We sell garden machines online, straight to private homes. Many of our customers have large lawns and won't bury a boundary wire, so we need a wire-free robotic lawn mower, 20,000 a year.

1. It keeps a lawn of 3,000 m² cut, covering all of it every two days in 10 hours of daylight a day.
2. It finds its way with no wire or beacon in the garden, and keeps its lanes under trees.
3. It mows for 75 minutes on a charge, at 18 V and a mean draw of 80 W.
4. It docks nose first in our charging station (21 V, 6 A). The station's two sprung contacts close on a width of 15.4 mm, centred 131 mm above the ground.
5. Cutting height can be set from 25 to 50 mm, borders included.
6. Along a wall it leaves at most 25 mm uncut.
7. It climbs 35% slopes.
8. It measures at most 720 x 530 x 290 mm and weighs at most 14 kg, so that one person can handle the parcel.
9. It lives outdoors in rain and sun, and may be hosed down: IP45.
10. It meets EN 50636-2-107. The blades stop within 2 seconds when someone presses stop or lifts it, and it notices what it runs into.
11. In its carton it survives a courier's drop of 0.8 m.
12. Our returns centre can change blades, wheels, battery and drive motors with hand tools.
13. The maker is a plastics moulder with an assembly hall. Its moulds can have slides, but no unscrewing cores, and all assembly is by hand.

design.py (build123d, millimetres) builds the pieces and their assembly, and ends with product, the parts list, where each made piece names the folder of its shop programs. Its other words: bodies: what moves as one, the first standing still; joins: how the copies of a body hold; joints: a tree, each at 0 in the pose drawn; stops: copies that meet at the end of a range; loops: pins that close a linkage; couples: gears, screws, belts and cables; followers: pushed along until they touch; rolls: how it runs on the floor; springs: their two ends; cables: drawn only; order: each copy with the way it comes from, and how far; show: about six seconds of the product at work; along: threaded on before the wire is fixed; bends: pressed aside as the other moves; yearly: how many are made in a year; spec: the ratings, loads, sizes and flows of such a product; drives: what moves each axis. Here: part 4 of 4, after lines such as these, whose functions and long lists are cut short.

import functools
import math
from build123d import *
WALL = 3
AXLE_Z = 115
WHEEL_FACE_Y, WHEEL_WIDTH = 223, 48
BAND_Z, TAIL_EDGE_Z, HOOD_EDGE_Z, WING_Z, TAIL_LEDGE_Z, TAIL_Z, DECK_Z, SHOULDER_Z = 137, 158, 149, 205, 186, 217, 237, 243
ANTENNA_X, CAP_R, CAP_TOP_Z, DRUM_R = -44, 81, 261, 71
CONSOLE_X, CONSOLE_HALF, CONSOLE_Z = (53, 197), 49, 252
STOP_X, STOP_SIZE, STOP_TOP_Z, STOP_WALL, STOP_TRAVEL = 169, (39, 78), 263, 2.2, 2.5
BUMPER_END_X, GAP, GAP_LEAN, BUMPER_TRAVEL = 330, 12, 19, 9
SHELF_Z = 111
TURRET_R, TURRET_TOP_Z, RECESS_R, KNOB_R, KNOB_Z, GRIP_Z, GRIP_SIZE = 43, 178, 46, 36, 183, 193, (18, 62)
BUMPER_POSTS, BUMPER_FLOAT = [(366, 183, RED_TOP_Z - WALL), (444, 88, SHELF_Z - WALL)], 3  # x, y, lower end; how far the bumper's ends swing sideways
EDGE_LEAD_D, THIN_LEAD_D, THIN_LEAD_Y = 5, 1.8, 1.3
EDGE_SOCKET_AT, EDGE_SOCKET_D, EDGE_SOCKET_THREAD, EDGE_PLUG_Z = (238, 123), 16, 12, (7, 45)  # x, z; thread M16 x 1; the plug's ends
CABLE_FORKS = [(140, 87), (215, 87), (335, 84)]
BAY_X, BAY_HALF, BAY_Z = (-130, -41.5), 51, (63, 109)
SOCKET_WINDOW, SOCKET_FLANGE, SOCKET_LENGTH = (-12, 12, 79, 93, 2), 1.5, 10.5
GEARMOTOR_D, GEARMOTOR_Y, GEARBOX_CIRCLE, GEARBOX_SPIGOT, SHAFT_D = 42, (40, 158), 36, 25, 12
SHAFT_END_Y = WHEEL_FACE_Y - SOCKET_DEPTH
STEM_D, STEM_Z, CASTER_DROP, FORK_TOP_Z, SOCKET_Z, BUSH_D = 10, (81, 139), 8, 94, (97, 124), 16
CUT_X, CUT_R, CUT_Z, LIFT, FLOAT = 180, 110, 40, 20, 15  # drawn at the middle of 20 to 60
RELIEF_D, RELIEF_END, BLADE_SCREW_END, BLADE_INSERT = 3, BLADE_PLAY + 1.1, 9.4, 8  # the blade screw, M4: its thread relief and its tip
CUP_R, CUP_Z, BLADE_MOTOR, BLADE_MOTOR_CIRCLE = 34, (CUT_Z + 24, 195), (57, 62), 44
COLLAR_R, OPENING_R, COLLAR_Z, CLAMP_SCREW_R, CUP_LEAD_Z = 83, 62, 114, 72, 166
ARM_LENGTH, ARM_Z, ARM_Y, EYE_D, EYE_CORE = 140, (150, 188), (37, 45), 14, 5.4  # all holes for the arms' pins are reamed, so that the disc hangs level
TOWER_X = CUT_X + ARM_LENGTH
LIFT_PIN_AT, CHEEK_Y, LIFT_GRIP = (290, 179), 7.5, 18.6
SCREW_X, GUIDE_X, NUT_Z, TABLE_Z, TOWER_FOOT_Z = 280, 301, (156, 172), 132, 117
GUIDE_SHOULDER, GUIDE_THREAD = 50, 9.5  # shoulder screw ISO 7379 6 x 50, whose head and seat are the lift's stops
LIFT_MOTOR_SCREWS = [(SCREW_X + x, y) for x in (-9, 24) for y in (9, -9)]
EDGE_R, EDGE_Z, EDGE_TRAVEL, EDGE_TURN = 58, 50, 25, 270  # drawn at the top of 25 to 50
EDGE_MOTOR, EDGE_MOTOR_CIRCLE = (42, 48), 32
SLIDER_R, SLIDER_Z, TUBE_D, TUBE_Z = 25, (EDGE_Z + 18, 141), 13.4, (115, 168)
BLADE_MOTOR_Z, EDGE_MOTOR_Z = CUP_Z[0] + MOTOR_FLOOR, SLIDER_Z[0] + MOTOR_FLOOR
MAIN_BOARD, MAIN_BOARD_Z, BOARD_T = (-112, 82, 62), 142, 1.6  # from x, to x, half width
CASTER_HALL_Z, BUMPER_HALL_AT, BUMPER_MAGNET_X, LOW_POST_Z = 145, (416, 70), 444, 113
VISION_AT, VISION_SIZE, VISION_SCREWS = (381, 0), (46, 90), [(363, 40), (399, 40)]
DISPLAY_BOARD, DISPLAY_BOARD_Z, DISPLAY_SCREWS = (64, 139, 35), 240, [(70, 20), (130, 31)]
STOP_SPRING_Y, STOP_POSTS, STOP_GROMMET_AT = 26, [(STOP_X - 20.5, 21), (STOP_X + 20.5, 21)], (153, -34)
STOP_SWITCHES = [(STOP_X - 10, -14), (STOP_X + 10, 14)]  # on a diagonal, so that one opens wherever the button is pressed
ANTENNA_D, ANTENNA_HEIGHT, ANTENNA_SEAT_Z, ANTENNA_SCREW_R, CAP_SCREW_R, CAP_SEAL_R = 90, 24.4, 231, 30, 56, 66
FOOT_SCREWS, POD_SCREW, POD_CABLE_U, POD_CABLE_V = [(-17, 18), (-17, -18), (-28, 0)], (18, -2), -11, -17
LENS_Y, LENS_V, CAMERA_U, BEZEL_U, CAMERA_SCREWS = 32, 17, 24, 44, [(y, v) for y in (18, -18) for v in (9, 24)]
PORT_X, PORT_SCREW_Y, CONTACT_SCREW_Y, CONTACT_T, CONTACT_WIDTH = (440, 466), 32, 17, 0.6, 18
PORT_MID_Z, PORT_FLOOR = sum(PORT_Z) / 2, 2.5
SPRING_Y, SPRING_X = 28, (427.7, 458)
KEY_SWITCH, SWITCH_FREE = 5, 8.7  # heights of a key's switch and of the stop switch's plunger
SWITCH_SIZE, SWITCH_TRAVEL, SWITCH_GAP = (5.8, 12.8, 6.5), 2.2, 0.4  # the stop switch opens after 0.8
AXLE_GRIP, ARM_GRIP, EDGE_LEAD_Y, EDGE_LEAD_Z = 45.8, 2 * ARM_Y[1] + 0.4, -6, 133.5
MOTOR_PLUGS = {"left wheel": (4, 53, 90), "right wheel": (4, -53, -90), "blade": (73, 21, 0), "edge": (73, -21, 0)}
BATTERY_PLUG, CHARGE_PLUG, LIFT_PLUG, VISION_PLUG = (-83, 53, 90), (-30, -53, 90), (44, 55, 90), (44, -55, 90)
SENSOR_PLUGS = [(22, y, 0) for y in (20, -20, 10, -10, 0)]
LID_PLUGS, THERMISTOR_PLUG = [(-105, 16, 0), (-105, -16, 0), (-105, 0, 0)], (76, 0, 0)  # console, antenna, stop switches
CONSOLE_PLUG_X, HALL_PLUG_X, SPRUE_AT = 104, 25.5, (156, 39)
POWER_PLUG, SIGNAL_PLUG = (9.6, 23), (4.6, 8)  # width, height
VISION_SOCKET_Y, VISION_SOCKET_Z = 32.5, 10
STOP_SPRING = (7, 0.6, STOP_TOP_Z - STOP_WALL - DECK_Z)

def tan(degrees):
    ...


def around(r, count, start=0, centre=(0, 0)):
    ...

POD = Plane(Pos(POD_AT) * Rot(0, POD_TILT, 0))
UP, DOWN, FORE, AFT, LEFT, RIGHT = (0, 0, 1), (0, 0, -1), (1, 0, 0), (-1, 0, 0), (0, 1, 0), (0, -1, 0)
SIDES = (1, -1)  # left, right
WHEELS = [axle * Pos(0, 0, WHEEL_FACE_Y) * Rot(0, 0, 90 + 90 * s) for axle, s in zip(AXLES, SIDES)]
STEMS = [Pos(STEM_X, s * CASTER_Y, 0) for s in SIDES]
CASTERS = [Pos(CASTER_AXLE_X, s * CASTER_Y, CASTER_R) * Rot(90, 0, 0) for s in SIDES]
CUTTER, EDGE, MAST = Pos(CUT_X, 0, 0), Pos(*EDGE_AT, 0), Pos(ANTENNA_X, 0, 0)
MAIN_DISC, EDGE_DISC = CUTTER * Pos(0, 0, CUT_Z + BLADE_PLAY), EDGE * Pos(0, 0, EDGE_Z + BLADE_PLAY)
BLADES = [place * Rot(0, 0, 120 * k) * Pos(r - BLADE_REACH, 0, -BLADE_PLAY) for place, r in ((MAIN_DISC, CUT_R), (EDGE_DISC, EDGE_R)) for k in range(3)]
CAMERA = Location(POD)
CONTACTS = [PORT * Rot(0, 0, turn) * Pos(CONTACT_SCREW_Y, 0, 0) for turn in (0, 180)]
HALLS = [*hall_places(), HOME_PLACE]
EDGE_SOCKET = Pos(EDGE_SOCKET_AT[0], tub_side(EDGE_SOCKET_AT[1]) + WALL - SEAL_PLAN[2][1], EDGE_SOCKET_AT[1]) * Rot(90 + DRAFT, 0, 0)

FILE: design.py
# ---- The product
DARK, BLACK, RED, WHITE, GREY = "#3d3e40 plastic", "#1f2022 plastic", "#e0212f plastic", "#f4f4f2 plastic", "#8c8f93 plastic"


def made(name, material, finish, **more):
    return {name: {"folder": name.split(",")[0].lower().replace(" ", "_"), "material": material, "finish": finish, **more}}


def bought(what, *names, **more):
    return {name: {"bought": what, **more} for name in names}


def thread(d, pitch, at, z0, z1, male=False):
    return {"male": male, "d": d, "pitch": pitch, "from": [*at, z0], "to": [*at, z1]}


def copies(name, *numbers):
    """copies("Pin", 3) is Pin-1 to Pin-3; copies("Pin", 4, 6) is Pin-4 to Pin-6."""
    return [f"{name}-{k}" for k in range(*(1, *numbers)[-2:-1], numbers[-1] + 1)]


def put(what, way=None, travel=30, **more):
    return {"put": what if isinstance(what, list) else [what], **({"from": list(way), "travel": travel} if way else {}), **more}


def aside(name, steps, way=None, travel=30, **more):
    """A group that is built on the bench, and then put in."""
    return [{"group": name, "steps": steps}, put(f"@{name}", way, travel, **more)]


def point(place, x=0, y=0, z=0):
    return [round(v, 2) for v in (place * Pos(x, y, z)).position]


def joint(name, kind, on, moves, at, axis, **more):
    return {"name": name, "type": kind, "on": on, "moves": moves, "at": list(at), "axis": list(axis), **more}


WHEEL_DRIVE = "brushless planetary gear motor 42 mm, 18 V, 30 W, 100:1, 45 rpm, 4 N m, with Hall encoder"
BLADE_DRIVE = "brushless motor 57 mm, 18 V, 100 W, 2800 rpm, 0.34 N m, two 608 bearings, shaft seal, Hall encoder, thermistor"
EDGE_DRIVE = "brushless motor 42 mm, 18 V, 40 W, 3500 rpm, 0.11 N m, two sealed bearings, Hall encoder"
LIFT_DRIVE = "worm gear motor 46 x 32, 18 V, 3 W, 100:1, 60 rpm, 0.3 N m, with encoder and suppression capacitors, lead screw Tr8 x 2 as its shaft"
STOP_SWITCH = "sealed snap switch 12.8 x 5.8, IP67, normally closed, with long-stroke pin plunger, travel 2.2, 2 A, with moulded lead"
STAINLESS = {"material": "stainless steel 304", "finish": "stainless steel"}
EPDM = {"material": "rubber EPDM", "finish": "black rubber"}
NYLON_PLUG = {"material": "PA6", "finish": "white plastic"}
LEAD = 2  # of the lift's screw

# Every machine screw that turns or shakes comes with a locking patch on its thread.
pieces = {
    **made("Chassis tub", "PP-GF30", DARK), **made("Upper body", "ASA", DARK), **made("Hood", "ASA", WHITE),
    **made("Bumper", "PP", RED), **made("Left skirt", "PP", RED), **made("Right guard", "PP", RED), **made("Bumper buffer", "rubber EPDM", "black rubber"),
    **made("Left fin", "PP-GF30", DARK), **made("Right fin", "PP-GF30", DARK), **made("Antenna cap", "ASA", WHITE),
    **made("Console", "ASA", DARK), **made("Console gasket", "foam", "black foam"), **made("Display lens", "PC", "clear"),
    **made("Key mat", "silicone", "#b8babd rubber"), **made("Stop button", "ASA", RED),
    **made("Camera foot", "ASA", DARK), **made("Foot gasket", "foam", "black foam"), **made("Shell gasket", "foam", "black foam"),
    **made("Camera shell", "ASA", DARK), **made("Camera bezel", "ASA", BLACK), **made("Window tape", "foam", "black foam"),
    **made("Camera carrier", "aluminium A380", "aluminium"), **made("Heat sink", "aluminium A380", "black paint"), **made("Sink gasket", "foam", "black foam"),
    **made("Charging port", "PA6-GF30 V0", BLACK), **made("Charging contact", "phosphor bronze", "nickel"),
    **made("Battery hatch", "ASA", DARK), **made("Hatch gasket", "foam", "black foam"), **made("Battery pad", "foam", "black foam"),
    **made("Motor mount", "PA6-GF30", BLACK), **made("Wheel centre", "PP", DARK), **made("Tread", "TPE", "#e0212f rubber"), **made("Hub cap", "PP", DARK),
    **made("Wheel hub", "sintered stainless steel", "stainless steel"),
    **made("Caster fork", "PA6-GF30", BLACK), **made("Caster wheel half", "PP", DARK), **made("Caster stem", "stainless steel 304", "stainless steel"),
    **made("Caster axle", "stainless steel 304", "stainless steel"), **made("Arm pin", "stainless steel 304", "stainless steel"),
    **made("Lift pin", "stainless steel 304", "stainless steel"),
    **made("Lift tower", "PA6-GF30", BLACK), **made("Lift arm", "PA6-GF30", GREY), **made("Motor cup", "PA6-GF30", BLACK),
    **made("Lift nut", "acetal (POM)", "white plastic", threads=[thread(8, LEAD, (0, 0), NUT_Z[0] - NUT_Z[1], 0)]),
    **made("Bellows", "rubber EPDM", "black rubber"), **made("Clamp ring", "PA6-GF30", GREY), **made("Blade shield", "PP-GF30", BLACK),
    **made("Main disc", "PA6-GF30", BLACK), **made("Edge disc", "PA6-GF30", BLACK), **made("Edge skid", "PA6-GF30", DARK),
    **made("Disc hub", "aluminium 6061-T6", "aluminium"), **made("Blade", "stainless steel 420", "stainless steel"),
    **made("Blade screw, thread lock", "stainless steel 304", "stainless steel", threads=[thread(4, 0.7, (0, 0), RELIEF_END, BLADE_SCREW_END, True)]),
    **made("Turret", "ASA", DARK), **made("Knob", "PA6-GF30", DARK), **made("Guide rod", "stainless steel 304", "stainless steel"),
    **made("Edge cam", "acetal (POM)", "white plastic"), **made("Edge slider", "PA6-GF30", BLACK), **made("Turret base", "PA6-GF30", BLACK),
    **made("Edge shield", "PA6-GF30", BLACK), **made("Edge cage", "PA6-GF30", BLACK),
    **made("Bumper spring", "stainless steel 304", "stainless steel"), **made("Stop spring", "stainless steel 304", "stainless steel"),
    **made("Main board", "FR4", "green"), **made("Display board", "FR4", "green"), **made("Hall board", "FR4", "green"),
    **bought("TAPPING 4.2x13", *[f"{n} screw"
        for n in ("Lid", "Hood", "Fin", "Skirt", "Bumper", "Cap", "Console", "Foot", "Carrier", "Port", "Hatch", "Main board", "Mount", "Tower", "Turret",
        "Base", "Sink", "Knob")], **STAINLESS),
    **bought("TAPPING 2.9x9.5", "Display board screw", "Camera screw", "Hall screw", "Vision screw", **STAINLESS),
    **bought("TAPPING 2.9x13", "Clamp ring screw", "Magnet screw", **STAINLESS),
    **bought("ISO4762 M3x8", "Antenna screw", "Contact screw", "Lift motor screw, thread lock", **STAINLESS),
    **bought("ISO4032 M3", "Contact nut", **STAINLESS), **bought("DIN137 M3", "Contact spring washer", **STAINLESS),
    **bought("ISO4762 M4x25", "Gearmotor screw, thread lock", **STAINLESS), **bought("ISO7089 M4", "Gearmotor washer", **STAINLESS),
    **bought("ISO4762 M4x10", "Blade motor screw, thread lock", "Edge motor screw, thread lock", **STAINLESS),
    **bought("ISO7380 M4x12", "Shield screw, thread lock", "Edge shield screw, thread lock", "Spindle screw, thread lock", **STAINLESS),
    **bought("ISO7380 M4x10", "Disc screw, thread lock", "Cage screw, thread lock", "Skid screw, thread lock", **STAINLESS),
    **bought("ISO7380 M6x20", "Wheel screw, thread lock", **STAINLESS),
    **bought("penny washer M4, 16 x 1.2, stainless", "Spindle washer", grams=1.8, **STAINLESS),
    **bought("penny washer M4, 20 x 1.2, stainless", "Bumper washer", grams=2.8, **STAINLESS),
    **bought("large washer M6 x 18, ISO 7093", "Wheel washer", grams=2.8, **STAINLESS),
    **bought("DIN6799 5", "Axle clip", "Arm clip", "Lift pin clip", **STAINLESS), **bought("DIN6799 8", "Stem clip", **STAINLESS),
    **bought("wave spring washer 15 x 22 x 0.25, for 15 mm shaft, 35 N", "Knob wave washer", grams=0.4, flexible=True, **STAINLESS),
    **bought("INSERT M4x8", "Blade insert", "Cage insert", "Skid insert"), **bought("INSERT M5x8", "Guide insert"), **bought("MAGNET 8x3", "Caster magnet"),
    **bought("NYLON M3", "Magnet washer"),
    **bought("ring magnet 12 x 4 x 6, magnetised along, neodymium, epoxy coated", "Bumper magnet", "Home magnet", material="neodymium magnet",
        finish="black paint", grams=4.6),
    **bought("slotted spring pin ISO 8752 4 x 20, heavy duty, stainless", "Follower pin", grams=1.2, **STAINLESS),
    **bought("closed-cell silicone sponge cord 3 round, 418 long, joined to a ring", "Cap seal", material="foam", finish="white foam", grams=1.3),
    **bought("ORING 50x2.5", "Mount seal"), **bought("ORING 52x1.5", "Motor seal"),
    **bought("ORING 6.5x1.5", "Hood seal"), **bought("ORING 4x1", "Screw seal"),
    **bought("closed-cell silicone sponge cord 3.6 x 4.1, 1570 long, joined to a ring", "Lid seal", material="foam", finish="white foam", grams=10),
    **bought("BEARING 6001", "Wheel bearing outer ring", "Wheel bearing inner ring"),
    **bought("rotary shaft seal 12 x 28 x 7, type AS, NBR", "Shaft seal", material="rubber NBR", finish="black rubber", grams=6),
    **bought("flanged sintered bush 10 x 16 x 16, flange 22 x 3", "Upper caster bush", "Lower caster bush", material="sintered bronze", finish="bronze",
        grams=17),
    **bought("round end cap 22 x 28, EPDM", "Stem cap", **EPDM, grams=4),
    **bought("sealed panel socket M16, IP67, 3 ways 10 A and 5 ways 2 A, rear mount, with seal and pigtail", "Edge socket", material="PA6",
        finish="black plastic", grams=9, threads=[thread(EDGE_SOCKET_D, 1, (0, 0), 0, EDGE_SOCKET_THREAD, True)]),
    **bought("panel nut M16 x 1, 19 x 3", "Edge socket nut", material="PA6", finish="black plastic", grams=0.5, threads=[thread(EDGE_SOCKET_D, 1, (0, 0), 0, 3)]),
    **bought("sealed keyed cable plug M16, IP67, 3 ways 10 A and 5 ways 2 A, moulded on the motor's lead", "Edge plug", material="PA6", finish="black plastic",
        grams=12, threads=[thread(EDGE_SOCKET_D, 1, (0, 0), EDGE_PLUG_Z[0], EDGE_SOCKET_THREAD)]),
    **bought("sealing grommet for a 12 hole in a 3 wall, grips two wires of 1.5 to 2", "Charge grommet", "Stop grommet", **EPDM, grams=1),
    **bought("cable tie 4.8 x 300, nylon, 220 N", "Neck tie", material="pa66", finish="black plastic", grams=2, flexible=True),
    **bought("snap-in pressure vent 12 with PTFE membrane", "Pressure vent", material="PA6", finish="black plastic", grams=2),
    **bought("shoulder screw 6 x 50, M5, ISO 7379, stainless", "Nut guide, thread lock", grams=15, threads=[thread(5, 0.8, (0, 0), 0, -GUIDE_THREAD, True)],
        **STAINLESS),
    **bought("ring terminal M3 for 0.75 mm2", "Ring terminal", material="copper", finish="tin", grams=0.6),
    **bought(WHEEL_DRIVE, "Wheel gearmotor", material="steel", finish="steel", grams=800,
        threads=[thread(4, 0.7, at, GEARMOTOR_Y[1], GEARMOTOR_Y[1] - 10) for at in around(GEARBOX_CIRCLE / 2, 4, 45)]),
    **bought(WHEEL_DRIVE, "Wheel gearmotor shaft", grams=60, threads=[thread(6, 1, (0, 0), SHAFT_END_Y, SHAFT_END_Y - 15)], **STAINLESS),
    **bought(BLADE_DRIVE, "Blade motor", material="aluminium", finish="aluminium", grams=660,
        threads=[thread(4, 0.7, at, 0, 9) for at in around(BLADE_MOTOR_CIRCLE / 2, 6)]),
    **bought(BLADE_DRIVE, "Blade motor shaft", grams=40, threads=[thread(4, 0.7, (0, 0), 0.5, 12)], **STAINLESS),
    **bought(EDGE_DRIVE, "Edge motor", material="aluminium", finish="aluminium", grams=290,
        threads=[thread(4, 0.7, at, 0, 9) for at in around(EDGE_MOTOR_CIRCLE / 2, 6)]),
    **bought(EDGE_DRIVE, "Edge motor shaft", grams=30, threads=[thread(4, 0.7, (0, 0), 0.5, 12)], **STAINLESS),
    **bought(LIFT_DRIVE, "Lift motor", material="zinc", finish="zinc", grams=165,
        threads=[thread(3, 0.5, (x - SCREW_X, y), 0, -7) for x, y in LIFT_MOTOR_SCREWS]),
    **bought(LIFT_DRIVE, "Lift lead screw", grams=28, threads=[thread(8, LEAD, (0, 0), 4, 64, True)], **STAINLESS),
    **bought("lithium-ion battery pack 18 V 6 Ah, 108 Wh, with protection board and thermistor", "Battery", material="PC-ABS", finish="#2a2c30 plastic",
        grams=1000),
    **bought("snap-in blind-mate battery socket, 4 ways, 30 A", "Battery socket", material="PA6", finish="black plastic", grams=6),
    **bought("vision computer module 5 V 8 W with heat spreader, Wi-Fi and 4G", "Vision computer", material="aluminium", finish="black anodised aluminium",
        grams=60),
    **bought("self-adhesive thermal gap pad 28 x 50 x 1.5, 3 W/mK", "Thermal pad", material="silicone", finish="grey rubber", grams=5),
    **bought("stereo camera module 5 V 1 W, 64 mm baseline, M12 lenses", "Stereo camera", material="FR4", finish="#15161c plastic", grams=25),
    **bought("coated glass window 92 x 27 x 2", "Camera window", material="glass", finish="clear", grams=12),
    **bought("RTK smart antenna with receiver 90 x 24.4, 5 V 1 W", "RTK antenna", material="ASA", finish="#d8d8d8 plastic", grams=190,
        threads=[thread(3, 0.5, at, 0, 7) for at in around(ANTENNA_SCREW_R, 3)]),
    **bought("backlit LCD module 54 x 30, 3.3 V, I2C", "Display", material="glass", finish="#3a8fc8 plastic", grams=12),
    **bought(STOP_SWITCH, "Stop switch", material="PBT", finish="black plastic", grams=0.5),
    **bought(STOP_SWITCH, "Stop switch plunger", material="PBT", finish="red plastic", grams=0.01),
    **bought("keyed plug and socket, 4.2 pitch, 8 ways, 13 A", "Motor plug", grams=7, **NYLON_PLUG),
    **bought("keyed plug and socket, 4.2 pitch, 6 ways, 13 A", "Battery plug", grams=6, **NYLON_PLUG),
    **bought("keyed plug and socket, 4.2 pitch, 4 ways, 9 A", "Charge plug", grams=4, **NYLON_PLUG),
    **bought("keyed plug and socket, 2 pitch, 6 ways, 2 A", "Signal plug", grams=1, **NYLON_PLUG),
    **bought("keyed plug and socket, 2 pitch, 7 ways, 2 A", "Console plug", grams=1.1, **NYLON_PLUG),
    **bought("keyed plug and socket, 2 pitch, 4 ways, 2 A", "Stop plug", grams=0.7, **NYLON_PLUG),
    **bought("keyed plug and socket, 2 pitch, 3 ways, 2 A", "Sensor plug", "Hall plug", grams=0.5, **NYLON_PLUG),
}

HANDS = {1: "left", 2: "right"}
BLADE_NAMES = {k: f"{'main' if k < 4 else 'edge'} blade {(k - 1) % 3 + 1}" for k in range(1, 7)}
# Arm pins and caster axles lie loose in their holes, and are counted with the piece that carries them
bodies = {
    "chassis": ["Chassis tub-1"],
    **{f"{hand} wheel": [f"{n}-{k}" for n in ("Wheel gearmotor shaft", "Wheel bearing inner ring", "Wheel hub", "Wheel centre", "Tread", "Wheel washer",
        "Wheel screw, thread lock", "Hub cap")] for k, hand in HANDS.items()},
    **{f"{hand} caster": [f"{n}-{k}" for n in ("Caster fork", "Caster stem", "Stem clip", "Caster magnet", "Caster axle", "Axle clip")]
        for k, hand in HANDS.items()},
    **{f"{hand} caster wheel": copies("Caster wheel half", 2 * k - 1, 2 * k) for k, hand in HANDS.items()},
    "lead screw": ["Lift lead screw-1"], "lift nut": ["Lift nut-1", "Home magnet-1", "Magnet washer-3", "Magnet screw-3"],
    "lift pin": ["Lift pin-1", "Lift pin clip-1"], "lower arm": ["Lift arm-1"], "upper arm": ["Lift arm-2"],
    "cutter": ["Motor cup-1", "Motor seal-1", "Blade motor-1", "Blade shield-1", *copies("Blade motor screw, thread lock", 3),
        *copies("Shield screw, thread lock", 3), *copies("Arm pin", 3, 4), *copies("Arm clip", 3, 4)],
    "main spindle": ["Blade motor shaft-1", "Disc hub-1", "Main disc-1", "Spindle washer-1", "Spindle screw, thread lock-1",
        *copies("Disc screw, thread lock", 3), *copies("Blade insert", 3), *copies("Blade screw, thread lock", 3)],
    "knob": ["Knob-1", "Edge cam-1", "Knob screw-1"],
    "edge slider": ["Edge slider-1", "Follower pin-1", "Edge motor-1", *copies("Edge motor screw, thread lock", 3), "Edge shield-1",
        *copies("Edge shield screw, thread lock", 3), *copies("Cage insert", 4), "Edge cage-1", *copies("Cage screw, thread lock", 4), "Skid insert-1",
        "Edge skid-1", "Skid screw, thread lock-1"],
    "edge spindle": ["Edge motor shaft-1", "Disc hub-2", "Edge disc-1", "Spindle washer-2", "Spindle screw, thread lock-2",
        *copies("Disc screw, thread lock", 4, 6), *copies("Blade insert", 4, 6), *copies("Blade screw, thread lock", 4, 6)],
    **{name: [f"Blade-{k}"] for k, name in BLADE_NAMES.items()},
    "bumper": ["Bumper-1", *copies("Bumper magnet", 2), *copies("Magnet washer", 2), *copies("Magnet screw", 2)],
    "stop button": ["Stop button-1"],
    **{f"stop contact {k}": [f"Stop switch plunger-{k}"] for k in (1, 2)},
}

joins = [
    *[[f"{a}-{k}", f"{b}-{k}", how] for k in (1, 2) for a, b, how in (
        ("Tread", "Wheel centre", "overmould"), ("Hub cap", "Wheel centre", "snap"), ("Wheel bearing outer ring", "Motor mount", "press"),
        ("Shaft seal", "Motor mount", "press"), ("Wheel centre", "Wheel hub", "overmould"),
        ("Wheel bearing inner ring", "Wheel gearmotor shaft", "glue"),  # medium-strength retaining compound with activator, on the degreased seat only
        ("Caster fork", "Caster stem", "overmould"), ("Caster magnet", "Caster stem", "glue"),
        ("Stem clip", "Caster stem", "snap"), ("Axle clip", "Caster axle", "snap"))],
    *[[f"Caster wheel half-{k}", f"Caster wheel half-{k + 1}", "weld"] for k in (1, 3)],
    *[[f"Arm clip-{k}", f"Arm pin-{k}", "snap"] for k in range(1, 5)], ["Lift pin clip-1", "Lift pin-1", "snap"],
    *[[c, "Chassis tub-1", "press"] for c in (*copies("Upper caster bush", 2), *copies("Lower caster bush", 2))],
    *[[c, "Chassis tub-1", "snap"] for c in ("Pressure vent-1", "Charge grommet-1", "Battery socket-1")], ["Stop grommet-1", "Upper body-1", "snap"],
    *[[f"Blade insert-{k}", "Main disc-1" if k < 4 else "Edge disc-1", "press"] for k in range(1, 7)],  # knurled, and melted in hot
    ["Guide insert-1", "Lift tower-1", "press"], ["Skid insert-1", "Edge cage-1", "press"],  # likewise melted in
    *[[c, "Edge shield-1", "press"] for c in copies("Cage insert", 4)],  # likewise melted in
    *[[c, "Chassis tub-1", "press"] for c in copies("Stem cap", 2)],  # rubber, stretched over the socket
    *[[c, "Turret base-1", "press"] for c in copies("Guide rod", 2)], *[[c, "Upper body-1", "press"] for c in copies("Stop switch", 2)],
    ["Bumper buffer-1", "Chassis tub-1", "press"],
    ["Neck tie-1", "Bellows-1", "clamp"], ["Follower pin-1", "Edge slider-1", "press"],
    ["Display lens-1", "Console-1", "glue"], ["Window tape-1", "Camera bezel-1", "glue"], ["Camera window-1", "Window tape-1", "glue"],
    ["Camera bezel-1", "Camera shell-1", "weld"],
    ["Hatch gasket-1", "Battery hatch-1", "glue"], ["Battery pad-1", "Battery hatch-1", "glue"], ["Console gasket-1", "Upper body-1", "glue"],
    ["Foot gasket-1", "Upper body-1", "glue"], ["Shell gasket-1", "Camera shell-1", "glue"], ["Sink gasket-1", "Heat sink-1", "glue"],
    ["Thermal pad-1", "Heat sink-1", "glue"],
    *[[c, "Display board-1", "solder"] for c in ("Display-1", "Console plug-1")],
    *[[c, "Main board-1", "solder"] for c in (*copies("Motor plug", 4), "Battery plug-1", "Charge plug-1", "Console plug-2", "Stop plug-1",
        *copies("Signal plug", 3), *copies("Sensor plug", 6))],
    *[[f"Hall plug-{k}", f"Hall board-{k}", "solder"] for k in range(1, 6)],
]

LIFT_PIN_POINT = [LIFT_PIN_AT[0], 0, LIFT_PIN_AT[1]]
# The three keys flex the silicone mat by half a millimetre, and have no joints
joints = [
    *[joint(f"{hand} wheel", "hinge", "chassis", f"{hand} wheel", point(WHEELS[k - 1], z=-WHEEL_WIDTH / 2), LEFT) for k, hand in HANDS.items()],
    *[joint(f"{hand} caster", "turn-slide", "chassis", f"{hand} caster", point(STEMS[k - 1], z=SOCKET_Z[0]), UP, range=[-CASTER_DROP, 0], lifted=True)
        for k, hand in HANDS.items()],
    *[joint(f"{hand} caster wheel", "hinge", f"{hand} caster", f"{hand} caster wheel", point(CASTERS[k - 1]), LEFT) for k, hand in HANDS.items()],
    joint("cutting lift", "slide", "chassis", "lift nut", (SCREW_X, 0, NUT_Z[1]), UP, range=[-LIFT, LIFT], after={"disc float.slide": 0}),
    joint("lead screw", "hinge", "chassis", "lead screw", (SCREW_X, 0, TABLE_Z), UP),
    joint("disc float", "turn-slide", "lift nut", "lift pin", LIFT_PIN_POINT, UP, about=list(LEFT), range=[0, FLOAT], holds_by="load"),
    joint("lower arm", "hinge", "chassis", "lower arm", (TOWER_X, 0, ARM_Z[0]), LEFT),
    joint("cutter pivot", "hinge", "lower arm", "cutter", (CUT_X, 0, ARM_Z[0]), LEFT),
    joint("upper arm", "hinge", "chassis", "upper arm", (TOWER_X, 0, ARM_Z[1]), LEFT),
    joint("main spindle", "hinge", "cutter", "main spindle", point(MAIN_DISC), UP),
    joint("knob", "hinge", "chassis", "knob", point(EDGE, z=TURRET_TOP_Z), UP, range=[0, EDGE_TURN], holds_by=["Knob wave washer-1", "Knob-1"]),
    joint("edge height", "slide", "chassis", "edge slider", point(EDGE, z=SLIDER_Z[1]), UP, range=[-EDGE_TRAVEL, 0]),
    joint("edge spindle", "hinge", "edge slider", "edge spindle", point(EDGE_DISC), UP),
    *[joint(name, "hinge", "main spindle" if k < 4 else "edge spindle", name, point(BLADES[k - 1]), UP, slack=True) for k, name in BLADE_NAMES.items()],
    joint("bumper", "slide", "chassis", "bumper", (BUMPER_POSTS[1][0], 0, SHELF_Z), AFT, range=[0, BUMPER_TRAVEL]),  # it also cocks
    joint("stop button", "slide", "chassis", "stop button", (STOP_X, 0, CONSOLE_Z), DOWN, range=[0, STOP_TRAVEL]),
    *[joint(f"stop contact {k}", "slide", "chassis", f"stop contact {k}", (*at, DECK_Z + SWITCH_FREE), DOWN, range=[0, SWITCH_TRAVEL])
        for k, at in enumerate(STOP_SWITCHES, 1)],
]

POD_FORE, POD_AFT, POD_DOWN = ([round(v, 4) for v in way] for way in (POD.x_dir, -POD.x_dir, -POD.z_dir))


def hall_steps(k):
    return [*aside(f"sensor {k}", [put(f"Hall board-{k}"), put(f"Hall plug-{k}", UP)], UP, 90), put(copies("Hall screw", 2 * k - 1, 2 * k), UP)]


def drive_steps(k, out, back):
    """The bearing is pressed into the empty mount by its outer ring. The gearmotor slides in after it, and is screwed tight before the compound sets."""
    steps = [put(f"Motor mount-{k}"), put([f"Wheel bearing outer ring-{k}", f"Wheel bearing inner ring-{k}"], out, 60),
        put([f"Wheel gearmotor-{k}", f"Wheel gearmotor shaft-{k}"], back, 140), put(f"Shaft seal-{k}", out, 60),
        *[put(copies(name, 4 * k - 3, 4 * k), out) for name in ("Screw seal", "Gearmotor washer", "Gearmotor screw, thread lock")],
        put(f"Mount seal-{k}", back, 60)]
    return [*aside(f"drive {k}", steps, out, 80), put(copies("Mount screw", 4 * k - 3, 4 * k), out)]


def caster_steps(k, inward):
    wheel = aside(f"caster wheel {k}", [put(f"Caster wheel half-{2 * k - 1}"), put(f"Caster wheel half-{2 * k}", LEFT)], DOWN, 60)
    fork = [put(f"Caster stem-{k}"), put(f"Caster fork-{k}", DOWN)]  # the fork is moulded round the stem, not pushed on
    steps = [*fork, *wheel, put(f"Caster axle-{k}", RIGHT, 60), put(f"Axle clip-{k}", AFT, 15)]
    return [*aside(f"caster {k}", steps, DOWN, 90), put(f"Stem clip-{k}", inward, 15), put(f"Caster magnet-{k}", UP), put(f"Stem cap-{k}", UP, 40)]


def disc_steps(k, name):
    first, last = 3 * k - 2, 3 * k
    steps = [put(name), put(copies("Blade insert", first, last), DOWN), put(f"Disc hub-{k}", UP), put(copies("Disc screw, thread lock", first, last), DOWN)]
    return [*aside(f"disc {k}", steps, DOWN, 50), put(copies("Blade", first, last), DOWN), put(copies("Blade screw, thread lock", first, last), DOWN),
        put(f"Spindle washer-{k}", DOWN), put(f"Spindle screw, thread lock-{k}", DOWN)]


def wheel_steps(k, out):
    steps = [put(f"Wheel hub-{k}"), put(f"Wheel centre-{k}", out, 50), put(f"Tread-{k}", in_place="poured")]  # each is injected round the one before
    return [*aside(f"wheel {k}", steps, out, 70), put(f"Wheel washer-{k}", out), put(f"Wheel screw, thread lock-{k}", out), put(f"Hub cap-{k}", out)]


order = [
    put("Chassis tub-1"), put(copies("Upper caster bush", 2), UP, 60), put([*copies("Lower caster bush", 2), "Pressure vent-1"], DOWN),
    put("Edge socket-1", path=[[0, 13, 0], [0, 0, 70]]), put("Edge socket nut-1", RIGHT, 15), put("Charge grommet-1", FORE, 12),
    put("Bumper buffer-1", FORE), put("Battery socket-1", AFT, 110),
    *aside("heat sink", [put("Heat sink-1"), put(["Sink gasket-1", "Thermal pad-1"], UP)], DOWN), put(copies("Sink screw", 4), DOWN),
    *drive_steps(1, LEFT, RIGHT), *drive_steps(2, RIGHT, LEFT), *caster_steps(1, RIGHT), *caster_steps(2, LEFT),
    put("Bellows-1", UP, 60), put("Clamp ring-1", UP, 60), put(copies("Clamp ring screw", 6), UP),
    *aside("lift", [
        put("Lift tower-1"), put("Guide insert-1", UP, 70), put(["Lift motor-1", "Lift lead screw-1"], DOWN, 90),
        put(copies("Lift motor screw, thread lock", 4), UP, 70), *hall_steps(5),
        *aside("nut", [put("Lift nut-1"), put("Home magnet-1", UP), put("Magnet washer-3", UP), put("Magnet screw-3", UP)], UP, 50),
        put("Nut guide, thread lock-1", UP, 70),
        *aside("cup", [put("Motor cup-1"), put("Motor seal-1", UP, 140), put(["Blade motor-1", "Blade motor shaft-1"], UP, 160),
            put(copies("Blade motor screw, thread lock", 3), DOWN)], UP, 140),
        put("Lift pin-1", RIGHT, 25), put("Lift pin clip-1", UP, 20), put("Lift arm-1", UP, 60), put("Lift arm-2", UP, 40),
        put(copies("Arm pin", 4), LEFT, 100), put(copies("Arm clip", 4), UP, 12)], UP, 130),
    put(copies("Tower screw", 4), UP), put("Neck tie-1", in_place="tied"),
    *[step for k in range(1, 5) for step in hall_steps(k)], put("Vision computer-1", UP, 60), put(copies("Vision screw", 4), UP),
    *aside("main board", [put("Main board-1"),
        put([*copies("Motor plug", 4), "Battery plug-1", "Charge plug-1", "Console plug-2", "Stop plug-1", *copies("Signal plug", 3),
            *copies("Sensor plug", 6)], UP)], UP),
    put(copies("Main board screw", 6), UP),
    *aside("port", [put("Charging port-1"), put(copies("Charging contact", 2), FORE), put(copies("Contact screw", 2), FORE),
        put(copies("Ring terminal", 2), AFT), put(copies("Contact spring washer", 2), AFT), put(copies("Contact nut", 2), AFT)], FORE),
    put(copies("Port screw", 2), FORE, 40),
    put("Lid seal-1", UP),
    *aside("lid", [
        put("Upper body-1"), put(copies("Hood seal", 4), UP, 40), put("Hood-1", UP, 60), put(copies("Hood screw", 4), DOWN),
        put(["Left fin-1", "Right fin-1"], UP), put(copies("Fin screw", 4), DOWN),
        put("RTK antenna-1", UP), put(copies("Antenna screw", 3), DOWN), put("Cap seal-1", UP), put("Antenna cap-1", UP), put(copies("Cap screw", 4), DOWN),
        put(["Console gasket-1", "Stop grommet-1"], UP), *[put([f"Stop switch-{k}", f"Stop switch plunger-{k}"], UP) for k in (1, 2)],
        put(copies("Stop spring", 2), UP), put("Stop button-1", UP),
        *aside("console", [
            put("Console-1"), put("Display lens-1", UP), put("Key mat-1", DOWN),
            *aside("display board", [put("Display board-1"), put("Display-1", UP), put("Console plug-1", DOWN)], DOWN),
            put(copies("Display board screw", 4), DOWN)], UP), put(copies("Console screw", 4), DOWN),
        put("Foot gasket-1", UP), *aside("camera", [
            put("Camera shell-1"), put("Shell gasket-1", POD_AFT), put("Camera foot-1", POD_AFT), put("Camera carrier-1", POD_FORE, 60),
            put(copies("Carrier screw", 2), POD_FORE, 60), put("Stereo camera-1", POD_FORE, 50), put(copies("Camera screw", 4), POD_FORE, 50),
            *aside("bezel", [put("Camera bezel-1"), put("Window tape-1", POD_FORE), put("Camera window-1", POD_FORE)], POD_FORE)], UP),
        put(copies("Foot screw", 3), POD_DOWN)], UP, 110),
    put(copies("Lid screw", 14), DOWN, 70),
    *aside("bumper", [put("Bumper-1"), *[put(copies(n, 2), UP) for n in ("Bumper magnet", "Magnet washer", "Magnet screw")]], path=[[0, 0, -8], [90, 0, 0]]),
    put(copies("Bumper washer", 4), DOWN), put(copies("Bumper screw", 4), DOWN), put(copies("Bumper spring", 2), DOWN),
    *wheel_steps(1, LEFT), *wheel_steps(2, RIGHT), put(["Left skirt-1", "Right guard-1"], DOWN, 140), put(copies("Skirt screw", 6), DOWN),
    *aside("edge unit", [
        put("Turret-1"), put("Knob wave washer-1", UP), put("Knob-1", UP), put("Edge cam-1", DOWN, 80), put("Knob screw-1", DOWN, 80),
        *aside("slider", [put("Edge slider-1"), put(["Edge motor-1", "Edge motor shaft-1"], UP, 130), put(copies("Edge motor screw, thread lock", 3), DOWN)],
            DOWN, 80), put("Follower pin-1", LEFT, 35),
        *aside("turret base", [put("Turret base-1"), put(copies("Guide rod", 2), UP)], DOWN, 120), put(copies("Turret screw", 4), DOWN)], DOWN, 150),
    put(copies("Base screw", 4), DOWN), put("Edge plug-1", path=[[0, -9, -0.24], [8, 0, -3], [20, -10, 0], [0, 0, -130]]),
    put("Blade shield-1", DOWN), put(copies("Shield screw, thread lock", 3), DOWN), *disc_steps(1, "Main disc-1"),
    *aside("edge shield", [put("Edge shield-1"), put(copies("Cage insert", 4), DOWN)], DOWN, 40), put(copies("Edge shield screw, thread lock", 3), DOWN),
    *disc_steps(2, "Edge disc-1"),
    *aside("cage", [put("Edge cage-1"), *[put(name, DOWN) for name in ("Skid insert-1", "Edge skid-1", "Skid screw, thread lock-1")]], DOWN, 40),
    put(copies("Cage screw, thread lock", 4), DOWN),
    put("Battery-1", AFT, 120), *aside("hatch", [put("Battery hatch-1"), put(["Hatch gasket-1", "Battery pad-1"], FORE)], AFT),
    put(copies("Hatch screw", 4), AFT),
]

def cable(d, *corners, colour="black"):
    """A cable through corners, which it rounds at 3.3 diameters. A corner may name its body; between two bodies it hangs free."""
    spots, owners, through = [Vector(*c[:3]) for c in corners], [(*c, "chassis")[3] for c in corners], []
    for k, p in enumerate(spots):
        ways = [(spots[n + 1] - spots[n]).normalized() for n in (k - 1, k) if 0 <= n < len(spots) - 1 and owners[n] == owners[n + 1]]
        leg = 3.3 * d * tan(ways[0].get_angle(ways[-1]) / 2)
        for way, s in zip(ways, (-1, 1)):
            through.append([owners[k], [round(v, 2) for v in p + way * (s * leg)], [round(v, 3) for v in way]])
    return {"d": d, "finish": f"{colour} rubber", "through": through}


def to_plug(plug_at, size, z):
    """Level at z, then down into a plug of the main board."""
    return [(*plug_at[:2], z), (*plug_at[:2], MAIN_BOARD_Z + BOARD_T + size[1])]


def through_forks(side, shift, z, rise, front=False):
    """Back along the tub's side through its forks, and up to the height rise ahead of the main board."""
    (rear_x, y), (mid_x, _), (front_x, front_y) = CABLE_FORKS
    ahead = [(front_x + 14, side * (front_y + shift), z), (front_x - 14, side * (front_y + shift), z)] * front
    return [*ahead, (mid_x + 26, side * (y + shift), z), (rear_x - 30 + (z - 117) * 1.2, side * (y + shift), z),
        (rear_x - 38 + (z - 117) * 1.2, side * (y + shift - 8), rise)]


SIDE_GAP_Y, PIGTAIL = MAIN_BOARD[2] + 4.6, point(EDGE_SOCKET, 0, 12, -7.5)
HALL_ENDS = [point(place, HALL_PLUG_X, 0, BOARD_T + SIGNAL_PLUG[1]) for place in HALLS]
# Rails: VBAT 18 V (15 to 21) from the battery behind a 25 A fuse, a shunt and the main switch; 13 A with all motors at their rating, 25 A at their peaks.
#   5 V 3 A from a step-down converter on VBAT; 3.3 V 0.3 A from a regulator on 5 V.
# Main switch: three P-channel FETs. The on/off key or the dock turns them on, and the controller holds them; when it lets go (by the key, or with an
#   empty pack), every rail and driver is dead within seconds, which the brakes use.
# Charging: 21 V 6 A from the two contacts, through a 10 A fuse, a FET, and a second FET of 10 milliohms, whose ideal-diode driver blocks any current
#   back to the contacts. The controller turns the first FET on only between 5 and 45 C of the pack's
#   thermistor, and off when the shunt says that the pack is full; the pack's own protection board stands behind that.
# Left and right wheel motor (2 A, peak 4 A), blade motor (6 A, peak 11 A), edge motor (2.5 A, peak 5 A): three BTN8982 half bridges each on VBAT;
#   one 8-core cable each carries the phases, and 5 V and three lines for the Hall encoder. The edge motor's passes the wall by a sealed plug and socket.
#   The blade motor's thermistor has a lead and an input of its own; the controller slows the mower in heavy grass before the winding passes 100 C.
# Lift motor (limited to 0.2 A, which is 150 N at the nut): DRV8871 on VBAT; its 6-core cable also carries 3.3 V and the two encoder lines.
#   Its lead screw holds the height, so there is no brake.
# Stop button: two sealed, normally closed switches, each through a 2-core lead to AND gates in the control lines of all five drivers.
#   Either switch turns off every high side without the controller. The bridges' enable pins are tied high, so the low sides then short the windings
#   and brake blades and wheels, as they do while the controller is in reset. It reads both switches too, and holds the stop until the PIN is keyed in.
# Buzzer, on the main board: 3.3 V, for the start warning and the alarms.
# Display and keys: 3.3 V, I2C and three inputs, through the console cable. RTK antenna: 5 V and serial, through the antenna cable.
# Vision computer: 5 V 1.8 A and serial, through the vision cable; it feeds the stereo camera through the camera cable, and slows the mower before what it sees.
# Hall boards (two for lifting, two for the bumper, one for the lift's home): 3.3 V and an analogue input each, through five 3-core cables.
# The leads from the lid are long enough to lift it by 110 and unplug them.
cables = [
    *[cable(5, (0, s * GEARMOTOR_Y[0], AXLE_Z), (0, s * 20, AXLE_Z), (38, s * 20, AXLE_Z), (38, s * SIDE_GAP_Y, AXLE_Z), (38, s * SIDE_GAP_Y, 185),
        *to_plug(MOTOR_PLUGS[f"{hand} wheel"], POWER_PLUG, 185)) for s, hand in zip(SIDES, HANDS.values())],
    cable(5.5, (CUT_X - 14, 0, BLADE_MOTOR_Z + BLADE_MOTOR[1] - 2, "cutter"), (CUT_X - 14, 0, CUP_LEAD_Z - 2, "cutter"),
        (CUT_X - CUP_R, 0, CUP_LEAD_Z + 8, "cutter"), (96, MOTOR_PLUGS["blade"][1], 203), *to_plug(MOTOR_PLUGS["blade"], POWER_PLUG, 203)),
    cable(2.5, (CUT_X + 4, 0, BLADE_MOTOR_Z + BLADE_MOTOR[1], "cutter"), (CUT_X + 4, 0, CUP_LEAD_Z + 14, "cutter"), (CUT_X - CUP_R, 0, CUP_LEAD_Z + 16, "cutter"),
        (96, THERMISTOR_PLUG[1], 207), *to_plug(THERMISTOR_PLUG, SIGNAL_PLUG, 207), colour="grey"),
    cable(EDGE_LEAD_D, *[(*point(EDGE, x, EDGE_LEAD_Y, z), "edge slider") for x, z in ((-6, EDGE_MOTOR_Z + EDGE_MOTOR[1]), (12, EDGE_LEAD_Z), (24, EDGE_LEAD_Z))],
        point(EDGE_SOCKET, z=EDGE_PLUG_Z[1] + 4), point(EDGE_SOCKET, z=EDGE_PLUG_Z[1])),
    cable(EDGE_LEAD_D, PIGTAIL, (*PIGTAIL[:2], 156), (150, PIGTAIL[1], 156), (112, -56, 156), (112, -56, 190), *to_plug(MOTOR_PLUGS["edge"], POWER_PLUG, 190)),
    cable(3.5, (SCREW_X + 66, 10.5, TABLE_Z - 13), (SCREW_X + 66, 68, TABLE_Z - 13), *through_forks(1, -2.2, 117, 166), *to_plug(LIFT_PLUG, SIGNAL_PLUG, 166)),
    cable(6, (BAY_X[1] + SOCKET_LENGTH, 0, sum(BAY_Z) / 2), (-3, 0, sum(BAY_Z) / 2), (-3, 0, 127), (-43, 0, 127), (-43, SIDE_GAP_Y, 127),
        (-43, SIDE_GAP_Y, 188), *to_plug(BATTERY_PLUG, POWER_PLUG, 188)),
    *[cable(THIN_LEAD_D, point(place, -10, 0, -1.8), (PORT_X[0] - 1.8, s * THIN_LEAD_Y, PORT_MID_Z), (408 - s, s * THIN_LEAD_Y, PORT_MID_Z),
        (408 - s, s - 84, PORT_MID_Z), *through_forks(-1, -s - 2, 124, 193 + s, True),
        *to_plug((CHARGE_PLUG[0] + 2.1 * s, CHARGE_PLUG[1]), POWER_PLUG, 193 + s), colour=colour)
      for place, s, colour in zip(CONTACTS, SIDES, ("red", "black"))],
    cable(4, (VISION_AT[0], -VISION_SOCKET_Y, LOW_POST_Z + VISION_SOCKET_Z), (VISION_AT[0], -VISION_SOCKET_Y, 138), (VISION_AT[0], -82, 138),
        *through_forks(-1, -2.2, 118, 167, True), *to_plug(VISION_PLUG, SIGNAL_PLUG, 167)),
    cable(3.5, point(CAMERA, CAMERA_U + 3.5, 0, 5),
        *[point(CAMERA, u, 0, v) for u, v in ((CAMERA_U + 3.5, POD_CABLE_V), (POD_CABLE_U, POD_CABLE_V), (POD_CABLE_U, -56))], (356, -62, 166), (404, -62, 160),
        (404, VISION_SOCKET_Y, 156), (VISION_AT[0], VISION_SOCKET_Y, 156), (VISION_AT[0], VISION_SOCKET_Y, LOW_POST_Z + VISION_SOCKET_Z)),
    cable(4, (CONSOLE_PLUG_X, 0, DISPLAY_BOARD_Z - SIGNAL_PLUG[1]), (CONSOLE_PLUG_X, 0, 206), (50, 0, 206), *to_plug(LID_PLUGS[0], SIGNAL_PLUG, 200)),
    *[cable(THIN_LEAD_D, (x, y - SWITCH_SIZE[1] / 2, DECK_Z + 5), (x, STOP_GROMMET_AT[1] + s * THIN_LEAD_Y, DECK_Z + 6.5),
        *[(STOP_GROMMET_AT[0], STOP_GROMMET_AT[1] + s * THIN_LEAD_Y, z) for z in (DECK_Z + 6.5, 222 + s)], (100, -14 + s, 216 + s),
        *to_plug((LID_PLUGS[2][0], 2 * s), SIGNAL_PLUG, 206 + s), colour="red") for (x, y), s in zip(STOP_SWITCHES, SIDES)],
    cable(3.5, (ANTENNA_X, 0, ANTENNA_SEAT_Z - 12), (ANTENNA_X, 0, 194), (14, -6, 194), (14, -36, 194), (-70, -36, 194),
        *to_plug(LID_PLUGS[1], SIGNAL_PLUG, 194)),
    *[cable(2.5, end, (*end[:2], 164), (290, s * 106, 164), *through_forks(s, 2.4, 121, 172), *to_plug(at, SIGNAL_PLUG, 172), colour="grey")
        for end, at, s in zip(HALL_ENDS[:2], SENSOR_PLUGS[:2], SIDES)],
    *[cable(2.5, end, (*end[:2], 136), (end[0], s * 87, 136), *through_forks(s, 2.4, 117.5, 176, True), *to_plug(at, SIGNAL_PLUG, 176), colour="grey")
        for end, at, s in zip(HALL_ENDS[2:4], SENSOR_PLUGS[2:4], SIDES)],
    cable(2.5, HALL_ENDS[4], (*HALL_ENDS[4][:2], 203), (HALL_ENDS[4][0], 80, 203), (HALL_ENDS[4][0], 80, 140), *through_forks(1, -2.2, 121, 180),
        *to_plug(SENSOR_PLUGS[4], SIGNAL_PLUG, 180), colour="grey"),
]

product = {
    "name": "Robotic lawn mower",
    "yearly": 20000,
    "pieces": pieces, "bodies": bodies, "joins": joins, "joints": joints,
    "loops": [{"between": ["upper arm", "cutter"], "at": [CUT_X, 0, ARM_Z[1]], "axis": list(LEFT)},
        {"between": ["cutter", "lift pin"], "type": "slot", "along": list(FORE), "at": LIFT_PIN_POINT, "axis": list(LEFT)}],
    "couples": [{"follows": "lead screw", "drive": "cutting lift", "ratio": -360 / LEAD, "between": ["Lift lead screw-1", "Lift nut-1"]}],
    "followers": [
        {"joint": "edge height", "between": ["Follower pin-1", "Edge cam-1"], "toward": -1},
        *[{"joint": f"stop contact {k}", "between": [f"Stop switch plunger-{k}", "Stop button-1"], "toward": -1} for k in (1, 2)],
    ],
    "stops": [
        {"joint": "cutting lift", "at": -LIFT, "between": ["Lift nut-1", "Lift tower-1"]},
        {"joint": "cutting lift", "at": LIFT, "between": ["Lift nut-1", "Nut guide, thread lock-1"]},
        *[{"joint": "disc float.slide", "at": at, "between": ["Lift pin-1", "Lift nut-1"]} for at in (0, FLOAT)],
        *[{"joint": "knob", "at": at, "between": ["Edge cam-1", "Follower pin-1"]} for at in (0, EDGE_TURN)],
        *[{"joint": "bumper", "at": at, "between": ["Bumper-1", "Chassis tub-1"]} for at in (0, BUMPER_TRAVEL)],
        {"joint": "stop button", "at": 0, "between": ["Stop button-1", "Console-1"]},
        {"joint": "stop button", "at": STOP_TRAVEL, "between": ["Stop button-1", "Upper body-1"]},
        *[{"joint": f"{hand} caster.slide", "at": at, "between": [f"{a}-{k}", f"{b}-{k}"]} for k, hand in HANDS.items()
            for at, a, b in ((0, "Caster fork", "Lower caster bush"), (-CASTER_DROP, "Stem clip", "Upper caster bush"))],
    ],
    "springs": [
        *[{"copy": f"Bumper spring-{k}", "from": ["chassis", [SPRING_X[0], s * SPRING_Y, SHELF_Z - WALL / 2]],
            "to": ["bumper", [SPRING_X[1], s * SPRING_Y, SHELF_Z - WALL / 2]]} for k, s in zip((1, 2), SIDES)],
        *[{"copy": f"Stop spring-{k}", "from": ["chassis", [STOP_X, s * STOP_SPRING_Y, DECK_Z]],
            "to": ["stop button", [STOP_X, s * STOP_SPRING_Y, DECK_Z + STOP_SPRING[2]]]} for k, s in zip((1, 2), SIDES)],
    ],
    "bends": [["Bumper buffer-1", "Bumper-1"],
        ["Bellows-1", "Motor cup-1"], ["Neck tie-1", "Motor cup-1"]],  # the neck and its tie ride up and down with the cup, and the waves roll
    "rolls": {"along": list(FORE), "wheels": [*[[f"{hand} wheel", f"Tread-{k}"] for k, hand in HANDS.items()],
        *[[f"{hand} caster wheel", *copies("Caster wheel half", 2 * k - 1, 2 * k)] for k, hand in HANDS.items()]]},
    "drives": [
        *[{"joint": f"{hand} wheel", "by": [f"Wheel gearmotor-{k}", f"Wheel gearmotor shaft-{k}"], "rated": 4, "peak": 8, "speed": 270}
            for k, hand in HANDS.items()],
        {"joint": "cutting lift", "by": ["Lift motor-1", "Lift lead screw-1"], "rated": 50, "peak": 150, "speed": 2},
        {"joint": "main spindle", "by": ["Blade motor-1", "Blade motor shaft-1"], "rated": 0.3, "peak": 0.6, "speed": 16800},
        {"joint": "edge spindle", "by": ["Edge motor-1", "Edge motor shaft-1"], "rated": 0.1, "peak": 0.2, "speed": 21000},
    ],
    "cables": cables,
    "order": order,
    "show": [
        {"move": {"cutting lift": -LIFT, "disc float.slide": 0, "knob": EDGE_TURN}, "seconds": 1.2},
        {"move": {"roll": 250, "main spindle": -1440, "edge spindle": -1800, "cutting lift": -LIFT, "disc float.slide": FLOAT}, "seconds": 1.3, "steady": True},
        {"move": {"roll": 500, "main spindle": -2880, "edge spindle": -3600, "cutting lift": -LIFT, "disc float.slide": 0}, "seconds": 1.3, "steady": True},
        {"move": {"bumper": BUMPER_TRAVEL, "cutting lift": -LIFT, "disc float.slide": 0}, "seconds": 0.3},
        {"move": {"bumper": 0, "roll": 380, "left caster.turn": 180, "right caster.turn": 180, "cutting lift": LIFT, "disc float.slide": 0, "knob": 0,
            "main spindle": -4320, "edge spindle": -5400}, "seconds": 1.6},
        {"move": {"stop button": STOP_TRAVEL, "cutting lift": LIFT, "disc float.slide": 0}, "seconds": 0.3},
    ],
    "spec": {"size": [647, 474, 263], "grams": 12600, "volts": 18, "watts": 80, "run_hours": 1.25, "ip": 45, "use": "outdoor, wet"},
}
